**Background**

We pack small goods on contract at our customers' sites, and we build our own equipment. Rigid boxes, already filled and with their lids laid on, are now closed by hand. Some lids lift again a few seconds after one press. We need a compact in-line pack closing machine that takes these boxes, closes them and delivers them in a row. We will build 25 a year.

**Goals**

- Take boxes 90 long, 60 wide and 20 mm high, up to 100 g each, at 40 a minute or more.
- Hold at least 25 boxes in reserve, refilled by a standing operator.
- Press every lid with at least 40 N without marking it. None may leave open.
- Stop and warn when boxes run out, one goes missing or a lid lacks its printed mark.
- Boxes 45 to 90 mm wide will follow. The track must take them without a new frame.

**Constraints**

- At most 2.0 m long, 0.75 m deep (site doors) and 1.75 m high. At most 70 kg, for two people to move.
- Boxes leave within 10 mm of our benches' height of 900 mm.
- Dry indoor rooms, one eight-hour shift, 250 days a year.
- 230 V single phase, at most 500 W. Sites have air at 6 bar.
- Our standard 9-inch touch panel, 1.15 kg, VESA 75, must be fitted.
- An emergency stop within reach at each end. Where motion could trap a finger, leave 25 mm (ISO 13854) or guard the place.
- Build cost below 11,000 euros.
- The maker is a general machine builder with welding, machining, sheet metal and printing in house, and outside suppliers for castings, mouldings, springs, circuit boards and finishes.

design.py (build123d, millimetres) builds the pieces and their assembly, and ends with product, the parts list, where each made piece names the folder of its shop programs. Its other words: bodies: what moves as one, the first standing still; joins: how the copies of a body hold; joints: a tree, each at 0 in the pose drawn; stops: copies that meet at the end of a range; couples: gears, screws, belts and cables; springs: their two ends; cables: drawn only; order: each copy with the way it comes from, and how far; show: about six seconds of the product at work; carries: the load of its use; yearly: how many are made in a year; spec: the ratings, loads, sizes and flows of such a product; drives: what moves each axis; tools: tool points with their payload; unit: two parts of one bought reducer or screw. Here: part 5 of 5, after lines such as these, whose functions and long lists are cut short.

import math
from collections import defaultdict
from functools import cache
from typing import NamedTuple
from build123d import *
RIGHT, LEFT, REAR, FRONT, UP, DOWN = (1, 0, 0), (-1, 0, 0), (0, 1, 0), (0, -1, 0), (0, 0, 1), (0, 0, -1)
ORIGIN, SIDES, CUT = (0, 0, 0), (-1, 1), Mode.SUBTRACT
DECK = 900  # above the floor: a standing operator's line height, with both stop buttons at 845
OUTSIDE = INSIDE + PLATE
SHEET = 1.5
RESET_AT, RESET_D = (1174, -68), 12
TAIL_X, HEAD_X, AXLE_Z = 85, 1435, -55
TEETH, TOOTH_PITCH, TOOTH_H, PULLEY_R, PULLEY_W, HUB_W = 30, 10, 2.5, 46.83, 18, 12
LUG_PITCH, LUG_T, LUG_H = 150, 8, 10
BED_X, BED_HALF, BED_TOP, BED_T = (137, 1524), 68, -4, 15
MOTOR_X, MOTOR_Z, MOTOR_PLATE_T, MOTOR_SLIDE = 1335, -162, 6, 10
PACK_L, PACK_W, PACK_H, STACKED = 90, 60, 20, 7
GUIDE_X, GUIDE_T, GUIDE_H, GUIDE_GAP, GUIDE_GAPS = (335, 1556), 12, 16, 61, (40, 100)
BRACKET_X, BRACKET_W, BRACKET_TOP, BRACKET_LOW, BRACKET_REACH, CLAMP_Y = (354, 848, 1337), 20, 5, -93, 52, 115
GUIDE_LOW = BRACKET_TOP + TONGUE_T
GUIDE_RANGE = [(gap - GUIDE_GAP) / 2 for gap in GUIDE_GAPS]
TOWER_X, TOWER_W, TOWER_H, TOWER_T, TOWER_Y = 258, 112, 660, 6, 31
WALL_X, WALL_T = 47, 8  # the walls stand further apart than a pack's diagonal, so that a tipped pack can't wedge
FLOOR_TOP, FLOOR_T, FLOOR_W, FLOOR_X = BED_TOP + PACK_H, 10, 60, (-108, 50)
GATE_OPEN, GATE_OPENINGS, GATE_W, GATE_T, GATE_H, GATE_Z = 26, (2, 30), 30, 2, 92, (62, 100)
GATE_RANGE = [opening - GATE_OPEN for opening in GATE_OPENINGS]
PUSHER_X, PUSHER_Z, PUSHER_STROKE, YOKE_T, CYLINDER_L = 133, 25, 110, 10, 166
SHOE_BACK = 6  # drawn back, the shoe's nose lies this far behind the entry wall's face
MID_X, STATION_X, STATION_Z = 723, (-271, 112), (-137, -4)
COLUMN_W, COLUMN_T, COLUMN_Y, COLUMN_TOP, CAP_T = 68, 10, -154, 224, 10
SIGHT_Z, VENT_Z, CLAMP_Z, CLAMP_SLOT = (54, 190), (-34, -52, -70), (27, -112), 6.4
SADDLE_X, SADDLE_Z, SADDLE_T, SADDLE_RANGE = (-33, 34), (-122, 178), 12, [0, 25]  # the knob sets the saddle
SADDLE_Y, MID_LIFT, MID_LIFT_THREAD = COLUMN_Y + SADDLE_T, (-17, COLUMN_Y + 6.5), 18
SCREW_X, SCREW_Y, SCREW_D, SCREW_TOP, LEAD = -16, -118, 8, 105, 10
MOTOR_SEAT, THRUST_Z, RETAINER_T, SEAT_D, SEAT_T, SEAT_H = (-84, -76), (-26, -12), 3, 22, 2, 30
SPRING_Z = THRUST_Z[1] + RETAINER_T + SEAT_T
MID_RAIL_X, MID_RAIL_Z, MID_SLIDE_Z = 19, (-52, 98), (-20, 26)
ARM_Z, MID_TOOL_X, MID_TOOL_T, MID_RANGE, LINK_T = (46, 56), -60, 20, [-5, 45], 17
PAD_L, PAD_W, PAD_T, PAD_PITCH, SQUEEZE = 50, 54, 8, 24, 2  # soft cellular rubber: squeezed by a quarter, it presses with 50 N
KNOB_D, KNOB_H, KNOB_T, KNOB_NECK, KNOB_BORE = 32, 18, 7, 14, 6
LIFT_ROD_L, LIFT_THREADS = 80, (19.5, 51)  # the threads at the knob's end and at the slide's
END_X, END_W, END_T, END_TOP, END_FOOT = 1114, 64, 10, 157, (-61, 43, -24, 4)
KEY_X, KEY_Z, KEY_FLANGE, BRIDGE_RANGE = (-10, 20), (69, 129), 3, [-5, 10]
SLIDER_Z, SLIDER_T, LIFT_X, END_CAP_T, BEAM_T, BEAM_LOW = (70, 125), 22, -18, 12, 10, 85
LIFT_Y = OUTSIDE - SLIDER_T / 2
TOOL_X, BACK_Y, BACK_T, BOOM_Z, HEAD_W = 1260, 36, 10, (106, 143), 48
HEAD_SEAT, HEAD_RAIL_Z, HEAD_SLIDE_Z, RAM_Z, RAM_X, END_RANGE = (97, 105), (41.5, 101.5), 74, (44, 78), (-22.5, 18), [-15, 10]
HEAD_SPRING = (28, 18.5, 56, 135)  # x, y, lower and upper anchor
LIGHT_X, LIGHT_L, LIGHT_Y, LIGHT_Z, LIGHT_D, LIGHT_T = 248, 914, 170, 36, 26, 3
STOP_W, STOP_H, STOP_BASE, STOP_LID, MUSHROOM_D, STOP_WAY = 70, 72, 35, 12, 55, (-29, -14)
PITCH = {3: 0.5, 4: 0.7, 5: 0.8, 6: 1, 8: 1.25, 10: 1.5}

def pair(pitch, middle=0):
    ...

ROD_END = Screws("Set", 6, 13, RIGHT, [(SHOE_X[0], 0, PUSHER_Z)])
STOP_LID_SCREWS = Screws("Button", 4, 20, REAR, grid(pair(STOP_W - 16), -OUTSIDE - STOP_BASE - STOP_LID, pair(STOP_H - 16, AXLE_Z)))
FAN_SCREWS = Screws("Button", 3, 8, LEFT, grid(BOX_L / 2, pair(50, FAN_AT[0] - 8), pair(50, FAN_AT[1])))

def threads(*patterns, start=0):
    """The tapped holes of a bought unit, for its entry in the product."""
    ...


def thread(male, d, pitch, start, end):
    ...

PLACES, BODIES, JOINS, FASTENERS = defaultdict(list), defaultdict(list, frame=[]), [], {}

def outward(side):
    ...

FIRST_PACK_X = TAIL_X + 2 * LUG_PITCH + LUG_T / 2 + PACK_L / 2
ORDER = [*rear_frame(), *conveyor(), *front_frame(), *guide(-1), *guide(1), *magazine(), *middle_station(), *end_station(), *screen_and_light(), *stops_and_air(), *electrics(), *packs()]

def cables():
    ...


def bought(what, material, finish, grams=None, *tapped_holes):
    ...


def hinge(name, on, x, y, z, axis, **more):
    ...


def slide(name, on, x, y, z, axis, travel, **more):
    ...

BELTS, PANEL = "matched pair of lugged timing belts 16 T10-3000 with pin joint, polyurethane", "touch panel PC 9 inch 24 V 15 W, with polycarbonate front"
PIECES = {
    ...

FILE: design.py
    "Screen bezel": bought(PANEL, "PC", "#08080c paint"), "Display": bought(PANEL, "PC", "#e2f0ea paint"),
    **{name: bought(f"round screw-on plug {d}", "PA6", colour, None, thread(True, 8, 1, ORIGIN, (0, 0, 5))) for name, d, colour in (("Large plug", 15, "black plastic"), ("Middle plug", 12, "black plastic"), ("Small plug", 9, "grey plastic"))},
    "Post cap": bought("barbed tube end cap 20", "PA6", "black plastic"),
    "Light tube": bought("LED tube light 914 mm, 24 V 12 W", "PC", "#fff4ff plastic", 300, thread(False, 5, 0.8, ORIGIN, (9, 0, 0)), thread(False, 5, 0.8, (LIGHT_L, 0, 0), (LIGHT_L - 9, 0, 0))),
    "Stop box": bought("push button enclosure 70 x 72, base", "PC", "#3a3b40 plastic", None, *threads(STOP_LID_SCREWS, start=STOP_LID)), "Stop lid": bought("push button enclosure 70 x 72, lid", "PC", "#55565c plastic"),
    "Stop button": bought("emergency stop button 22 mm, latching, 2 NC contacts 24 V 3 A", "PA6", "#d8283c plastic", 60, thread(True, 22, 1.5, (0, 0, -12), ORIGIN)),
    "Ring nut 22": bought("ring nut M22 x 1.5", "PA6", "black plastic", None, thread(False, 22, 1.5, ORIGIN, (0, 0, 6))),
    "Ring nut 12": bought("ring nut M12 x 0.75", "brass", "stainless steel", None, thread(False, RESET_D, 0.75, ORIGIN, (0, 0, 3))),
    "DIN rail": bought("DIN rail 35 x 7.5", "steel", "zinc steel"), "Terminals": bought("terminal blocks L, N, PE, 4 mm2", "PA6", "grey plastic", 60),
    "Breaker": bought("circuit breaker, 2 poles, 6 A", "PA6", "white plastic", 220), "Motor supply": bought("power supply 100-240 V to 48 V 350 W", "aluminium", "aluminium", 1050),
    "Control supply": bought("power supply 100-240 V to 24 V 100 W", "aluminium", "aluminium", 560), "Contactor": bought("contactor 20 A, coil 24 V 3 W", "PA6", "grey plastic", 220),
    "Safety relay": bought("safety relay, 2 channels, 24 V 2 W", "PA6", "yellow plastic", 190), "Controller": bought("programmable controller 24 V 6 W, 16 inputs, 8 outputs, 3 pulse axes, Ethernet", "ABS", "#4a4f58 plastic", 380),
    "Driver": bought("stepper driver 20-50 V, 5.6 A, with encoder input", "aluminium", "black paint", 280), "Inlet": bought("mains inlet IEC C14 with switch, 6 A fuse and filter", "PA6", "black plastic", 110),
    "Fan": bought("fan 60 x 15, 24 V 1.5 W", "PBT-GF30", "black plastic", 35, *[thread(False, 3, 0.5, Vector(p) - (SHEET, 0, 0), Vector(p) - (9, 0, 0)) for p in FAN_SCREWS.points]),
    "Reset button": bought("push button 12 mm, 1 NO contact 24 V", "PA6", "black plastic", None, thread(True, RESET_D, 0.75, (0, 0, -16), ORIGIN)), "Entry plate": bought("membrane cable entry plate, 24 cables", "PA6", "grey plastic"),
    **{name: bought(what, "card", "#ecebe6 paint", 60 * count) | {"prop": True} for name, what, count in (("Pack", "filled box with lid, 90 x 60 x 20", 1), ("Pack stack", "stack of filled boxes", STACKED - 1), ("Pack row", "filled boxes on the track", 6))},
}
PIECES["Slider"]["threads"] = [thread(False, 6, PITCH[6], (LIFT_X, -LIFT_Y, SLIDER_Z[1]), (LIFT_X, -LIFT_Y, SLIDER_Z[1] - 18))]
PIECES["Saddle"]["threads"] = [thread(False, 6, PITCH[6], (*MID_LIFT, SADDLE_Z[1]), (*MID_LIFT, SADDLE_Z[1] - MID_LIFT_THREAD))]
PIECES["Lift knob"]["threads"] = [thread(False, 6, PITCH[6], ORIGIN, (0, 0, KNOB_H))]
PIECES["Lift rod"]["threads"] = [thread(True, 6, PITCH[6], (0, 0, a), (0, 0, b)) for a, b in ((0, -LIFT_THREADS[0]), (-LIFT_ROD_L, LIFT_THREADS[1] - LIFT_ROD_L))]
PIECES["Pusher shoe"]["threads"] = threads(ROD_END)

# The belts dwell when the lugs have come this far from where they are drawn: then a pack lies under each tool.
TO_STATION = 71
APPROACH = SHOE_BACK + WALL_X - PACK_L / 2  # from the shoe's nose to the lowest pack
FED = PUSHER_STROKE - APPROACH
CARRIED = FIRST_PACK_X - TOWER_X
MID_PAD_Z, END_PAD_Z, PRESSED = ARM_Z[0] - MID_TOOL_T - PAD_T, RAM_Z[0] - 8 - PAD_T, BED_TOP + PACK_H - SQUEEZE
CAUGHT_UP = LUG_PITCH - (CARRIED - FED)  # here the next lugs reach the fed pack
GUIDE_CLAMPED = {"front guide": ["Wing screw M6x12-1", "Guide tongue-2"], "rear guide": ["Thumb screw M6x12-4", "Guide tongue-5"]}


def turns(travel):
    """The range of a lift knob that moves its slide so far."""
    return [-360 * v / PITCH[6] for v in reversed(travel)]


def belts_at(travel):
    """The pulleys, the lugs and the packs that they push, after this much belt has run."""
    angle = travel * 360 / (TEETH * TOOTH_PITCH)
    return {"conveyor": angle, "head lugs": angle, "tail lugs": angle, "upper lugs": travel, "lower lugs": travel}


product = {
    "name": "In-line pack closing machine",
    "yearly": 25,
    "pieces": PIECES,
    "bodies": {name: copies_in if name != "frame" else [] for name, copies_in in BODIES.items()},
    "joins": JOINS,
    "joints": [
        hinge("conveyor", "frame", HEAD_X, 0, AXLE_Z, REAR, moves="head"), hinge("tail", "frame", TAIL_X, 0, AXLE_Z, REAR), hinge("conveyor rotor", "frame", MOTOR_X, OUTSIDE, MOTOR_Z, REAR),
        slide("upper lugs", "frame", TAIL_X, 0, AXLE_Z + PULLEY_R, RIGHT, [0, LUG_PITCH]), slide("lower lugs", "frame", HEAD_X, 0, AXLE_Z - PULLEY_R, LEFT, [0, LUG_PITCH]),
        hinge("head lugs", "frame", HEAD_X, 0, AXLE_Z, REAR, range=[0, 180], after={"lower lugs": LUG_PITCH}), hinge("tail lugs", "frame", TAIL_X, 0, AXLE_Z, REAR, range=[0, 180], after={"upper lugs": LUG_PITCH}),
        slide("pusher", "frame", PUSHER_X, 0, PUSHER_Z, RIGHT, [0, PUSHER_STROKE], after={"fed pack": FED}),
        slide("saddle", "frame", MID_X, COLUMN_Y, CLAMP_Z[0], UP, SADDLE_RANGE, holds_by=["Washer M6-5", "Column-1"]),
        hinge("middle knob", "frame", MID_X + MID_LIFT[0], MID_LIFT[1], COLUMN_TOP, UP, range=turns(SADDLE_RANGE), holds_by=["Wave washer M6-1", "Lock nut M6-2"]),
        slide("middle tool", "saddle", MID_X + MID_RAIL_X, SADDLE_Y + 6, sum(MID_SLIDE_Z) / 2, UP, MID_RANGE), hinge("middle rotor", "saddle", MID_X + SCREW_X, SCREW_Y, THRUST_Z[1], UP),
        slide("bridge", "frame", END_X, 0, sum(KEY_Z) / 2, UP, BRIDGE_RANGE, holds_by=["Guide key-1", "End column-1"]),
        hinge("front knob", "frame", END_X + LIFT_X, -LIFT_Y, END_TOP, UP, range=turns(BRIDGE_RANGE), holds_by=["Wave washer M6-2", "Lock nut M6-3"]),
        hinge("rear knob", "frame", END_X + LIFT_X, LIFT_Y, END_TOP, UP),
        slide("end tool", "bridge", TOOL_X, BACK_Y - 6, HEAD_SLIDE_Z, UP, END_RANGE), hinge("end rotor", "bridge", TOOL_X, 0, HEAD_SEAT[1], UP),
        slide("gate", "frame", TOWER_X + WALL_X + WALL_T, 0, GATE_Z[0], UP, GATE_RANGE, holds_by=["Thumb screw M5x8-1", "Gate-1"]),
        *[slide(name, "frame", BRACKET_X[1], side * CLAMP_Y, GUIDE_LOW, outward(side), GUIDE_RANGE, holds_by=GUIDE_CLAMPED[name],
                after={other: GUIDE_RANGE[1], "track packs": side * GUIDE_RANGE[0]}) for name, other, side in (("front guide", "rear guide", -1), ("rear guide", "front guide", 1))],
        slide("track packs", "upper lugs", FIRST_PACK_X, 0, BED_TOP, REAR, list(pair(GUIDE_GAPS[1] - PACK_W)), lifts_off=True, after={"front guide": GUIDE_RANGE[1], "rear guide": GUIDE_RANGE[1]}),
        slide("stack", "frame", TOWER_X, 0, FLOOR_TOP + PACK_H, DOWN, [0, PACK_H], lifts_off=True, holds_by=["Pack-1", "Magazine floor-1"], after={"fed pack": CARRIED, "upper lugs": LUG_PITCH}),
        slide("fed pack", "stack", TOWER_X, 0, FLOOR_TOP, RIGHT, [0, CARRIED], lifts_off=True)],
    "stops": [
        *[{"joint": "gate", "at": end, "between": ["Gate-1", "Thumb screw M5x8-1"]} for end in GATE_RANGE],
        *[{"joint": name, "at": end, "between": clamped[::-1]} for name, clamped in GUIDE_CLAMPED.items() for end in GUIDE_RANGE],
        *[{"joint": "saddle", "at": end, "between": ["Button screw M6x20-2", "Column-1"]} for end in SADDLE_RANGE],
        *[{"joint": "bridge", "at": end, "between": ["Guide key-1", "End column-1"]} for end in BRIDGE_RANGE]],
    "couples": [
        {"follows": "conveyor rotor", "drive": "conveyor", "between": ["Small pulley-1", "Large pulley-1"], "belt": "Drive belt-1"},
        {"follows": "tail", "drive": "conveyor", "between": ["Transport pulley-1", "Transport pulley-3"], "belt": "Transport belt-1"},
        {"follows": "middle rotor", "drive": "middle tool", "ratio": -360 / LEAD, "between": ["Lead screw-1", "Lead nut-1"], "unit": True},
        {"follows": "end rotor", "drive": "end tool", "ratio": -360 / LEAD, "between": ["Motor screw-1", "Motor nut-1"], "unit": True},
        {"follows": "saddle", "drive": "middle knob", "ratio": -PITCH[6] / 360, "between": ["Saddle-1", "Lift rod-1"]},
        {"follows": "bridge", "drive": "front knob", "ratio": -PITCH[6] / 360, "between": ["Slider-1", "Lift rod-2"]},
        # Nothing links the two knobs: the operator turns them together
        {"follows": "rear knob", "drive": "bridge", "ratio": -360 / PITCH[6], "between": ["Lift rod-3", "Slider-2"]}],
    # The belts start at 4 m/s2 and brake at 1.5 m/s2, which is less than a pack's friction on the bed: no pack runs ahead of its lugs, and an index takes 0.53 s.
    # The pusher gives its rated force at the 3 bar that are set, and its peak at the supply's 6 bar.
    "drives": [
        {"joint": "conveyor", "by": ["Conveyor motor-1", "Conveyor rotor-1"], "rated": 4, "peak": 6, "speed": 672},
        {"joint": "pusher", "by": ["Cylinder-1", "Piston rod-1"], "rated": 60, "peak": 120, "speed": 400},
        {"joint": "middle tool", "by": ["Slide motor-1", "Slide rotor-1"], "rated": 80, "peak": 150, "speed": 150},
        {"joint": "end tool", "by": ["Head motor-1", "Motor screw-1"], "rated": 80, "peak": 150, "speed": 100}],
    "tools": [{"on": "Middle tool plate-1", "at": [MID_X + MID_TOOL_X, 0, DECK + MID_PAD_Z], "payload_kg": 0.5}, {"on": "End tool plate-1", "at": [TOOL_X, 0, DECK + END_PAD_Z], "payload_kg": 0.5}],
    "carries": [{"on": ["Magazine floor-1"], "newtons": 30}],
    "springs": [
        {"copy": "Lift spring-1", "from": ["saddle", [MID_X + SCREW_X, SCREW_Y, DECK + SPRING_Z]], "to": ["middle tool", [MID_X + SCREW_X, SCREW_Y, DECK + ARM_Z[0]]]},
        {"copy": "Head spring-1", "from": ["end tool", [TOOL_X + HEAD_SPRING[0], HEAD_SPRING[1], DECK + HEAD_SPRING[2] + 1.5]], "to": ["bridge", [TOOL_X + HEAD_SPRING[0], HEAD_SPRING[1], DECK + HEAD_SPRING[3] - 1.5]]}],
    # Mains, 100-240 V 6 A: inlet with switch, fuse and filter > breaker > terminals > both supplies. The incoming earth has a stud of its own; from a second stud it goes
    # by the terminals to the lid's stud and to the frame's earth screw. The frame's countersinks and threads are left bare, so that its screws bond plates, spacers and legs.
    # 48 V 7.3 A: motor supply > two contactors in series > three drivers, a phase: conveyor motor 4 A with its encoder, middle motor 1.7 A, head motor 1.7 A.
    # Each driver's current is set to that of its motor. No motor has a brake: without power the springs keep both tools from falling.
    # 24 V 4.2 A: control supply > controller 0.3 A, screen 0.7 A, safety relay with both contactor coils and the dump valve 0.5 A, fan 0.1 A, field board 1 A behind its own fuse.
    # The screen's five leads: 24 V, Ethernet, USB and a serial line to the controller, and the safety relay's signal contact.
    # Both stop buttons lie in series on the two channels of the safety relay; it drops the contactors and the dump valve until the reset button on the front plate is pressed.
    # Air, 6 bar: the upper regulator's free fitting > lower regulator, 3 bar > dump valve > valve > both ports of the cylinder. A stop, or the loss of power, shuts the air off
    # and vents the cylinder. The valve keeps its current through a stop, so the rod stays where it is and can be moved by hand; after the reset the pressure rises slowly.
    "cables": cables(),
    "order": ORDER,
    "show": [
        {"light": True, "move": belts_at(TO_STATION) | {"middle tool": MID_RANGE[1], "end tool": END_RANGE[1]}, "seconds": 1.2},
        {"move": {"pusher": APPROACH, "middle tool": PRESSED - MID_PAD_Z, "end tool": PRESSED - END_PAD_Z}, "seconds": 1},
        {"move": {"pusher": PUSHER_STROKE, "fed pack": FED}, "seconds": 0.6},
        {"move": {"pusher": 0}, "seconds": 0.45},
        {"move": {"stack": PACK_H}, "seconds": 0.15},
        {"move": {"middle tool": MID_RANGE[1], "end tool": END_RANGE[1]}, "seconds": 1},
        {"move": belts_at(CAUGHT_UP), "seconds": 0.2},
        {"move": belts_at(LUG_PITCH) | {"fed pack": CARRIED, "middle tool": 0, "end tool": 0}, "seconds": 1.4}],
    "spec": {"grams": 55000,
             "size": [None, None, DECK + TOWER_H], "volts": 230, "watts": 500, "mates": [["Screen plate-1", "VESA 75"], ["Motor seat-1", "NEMA 17"], ["Motor plate-1", "NEMA 23"]]},
}
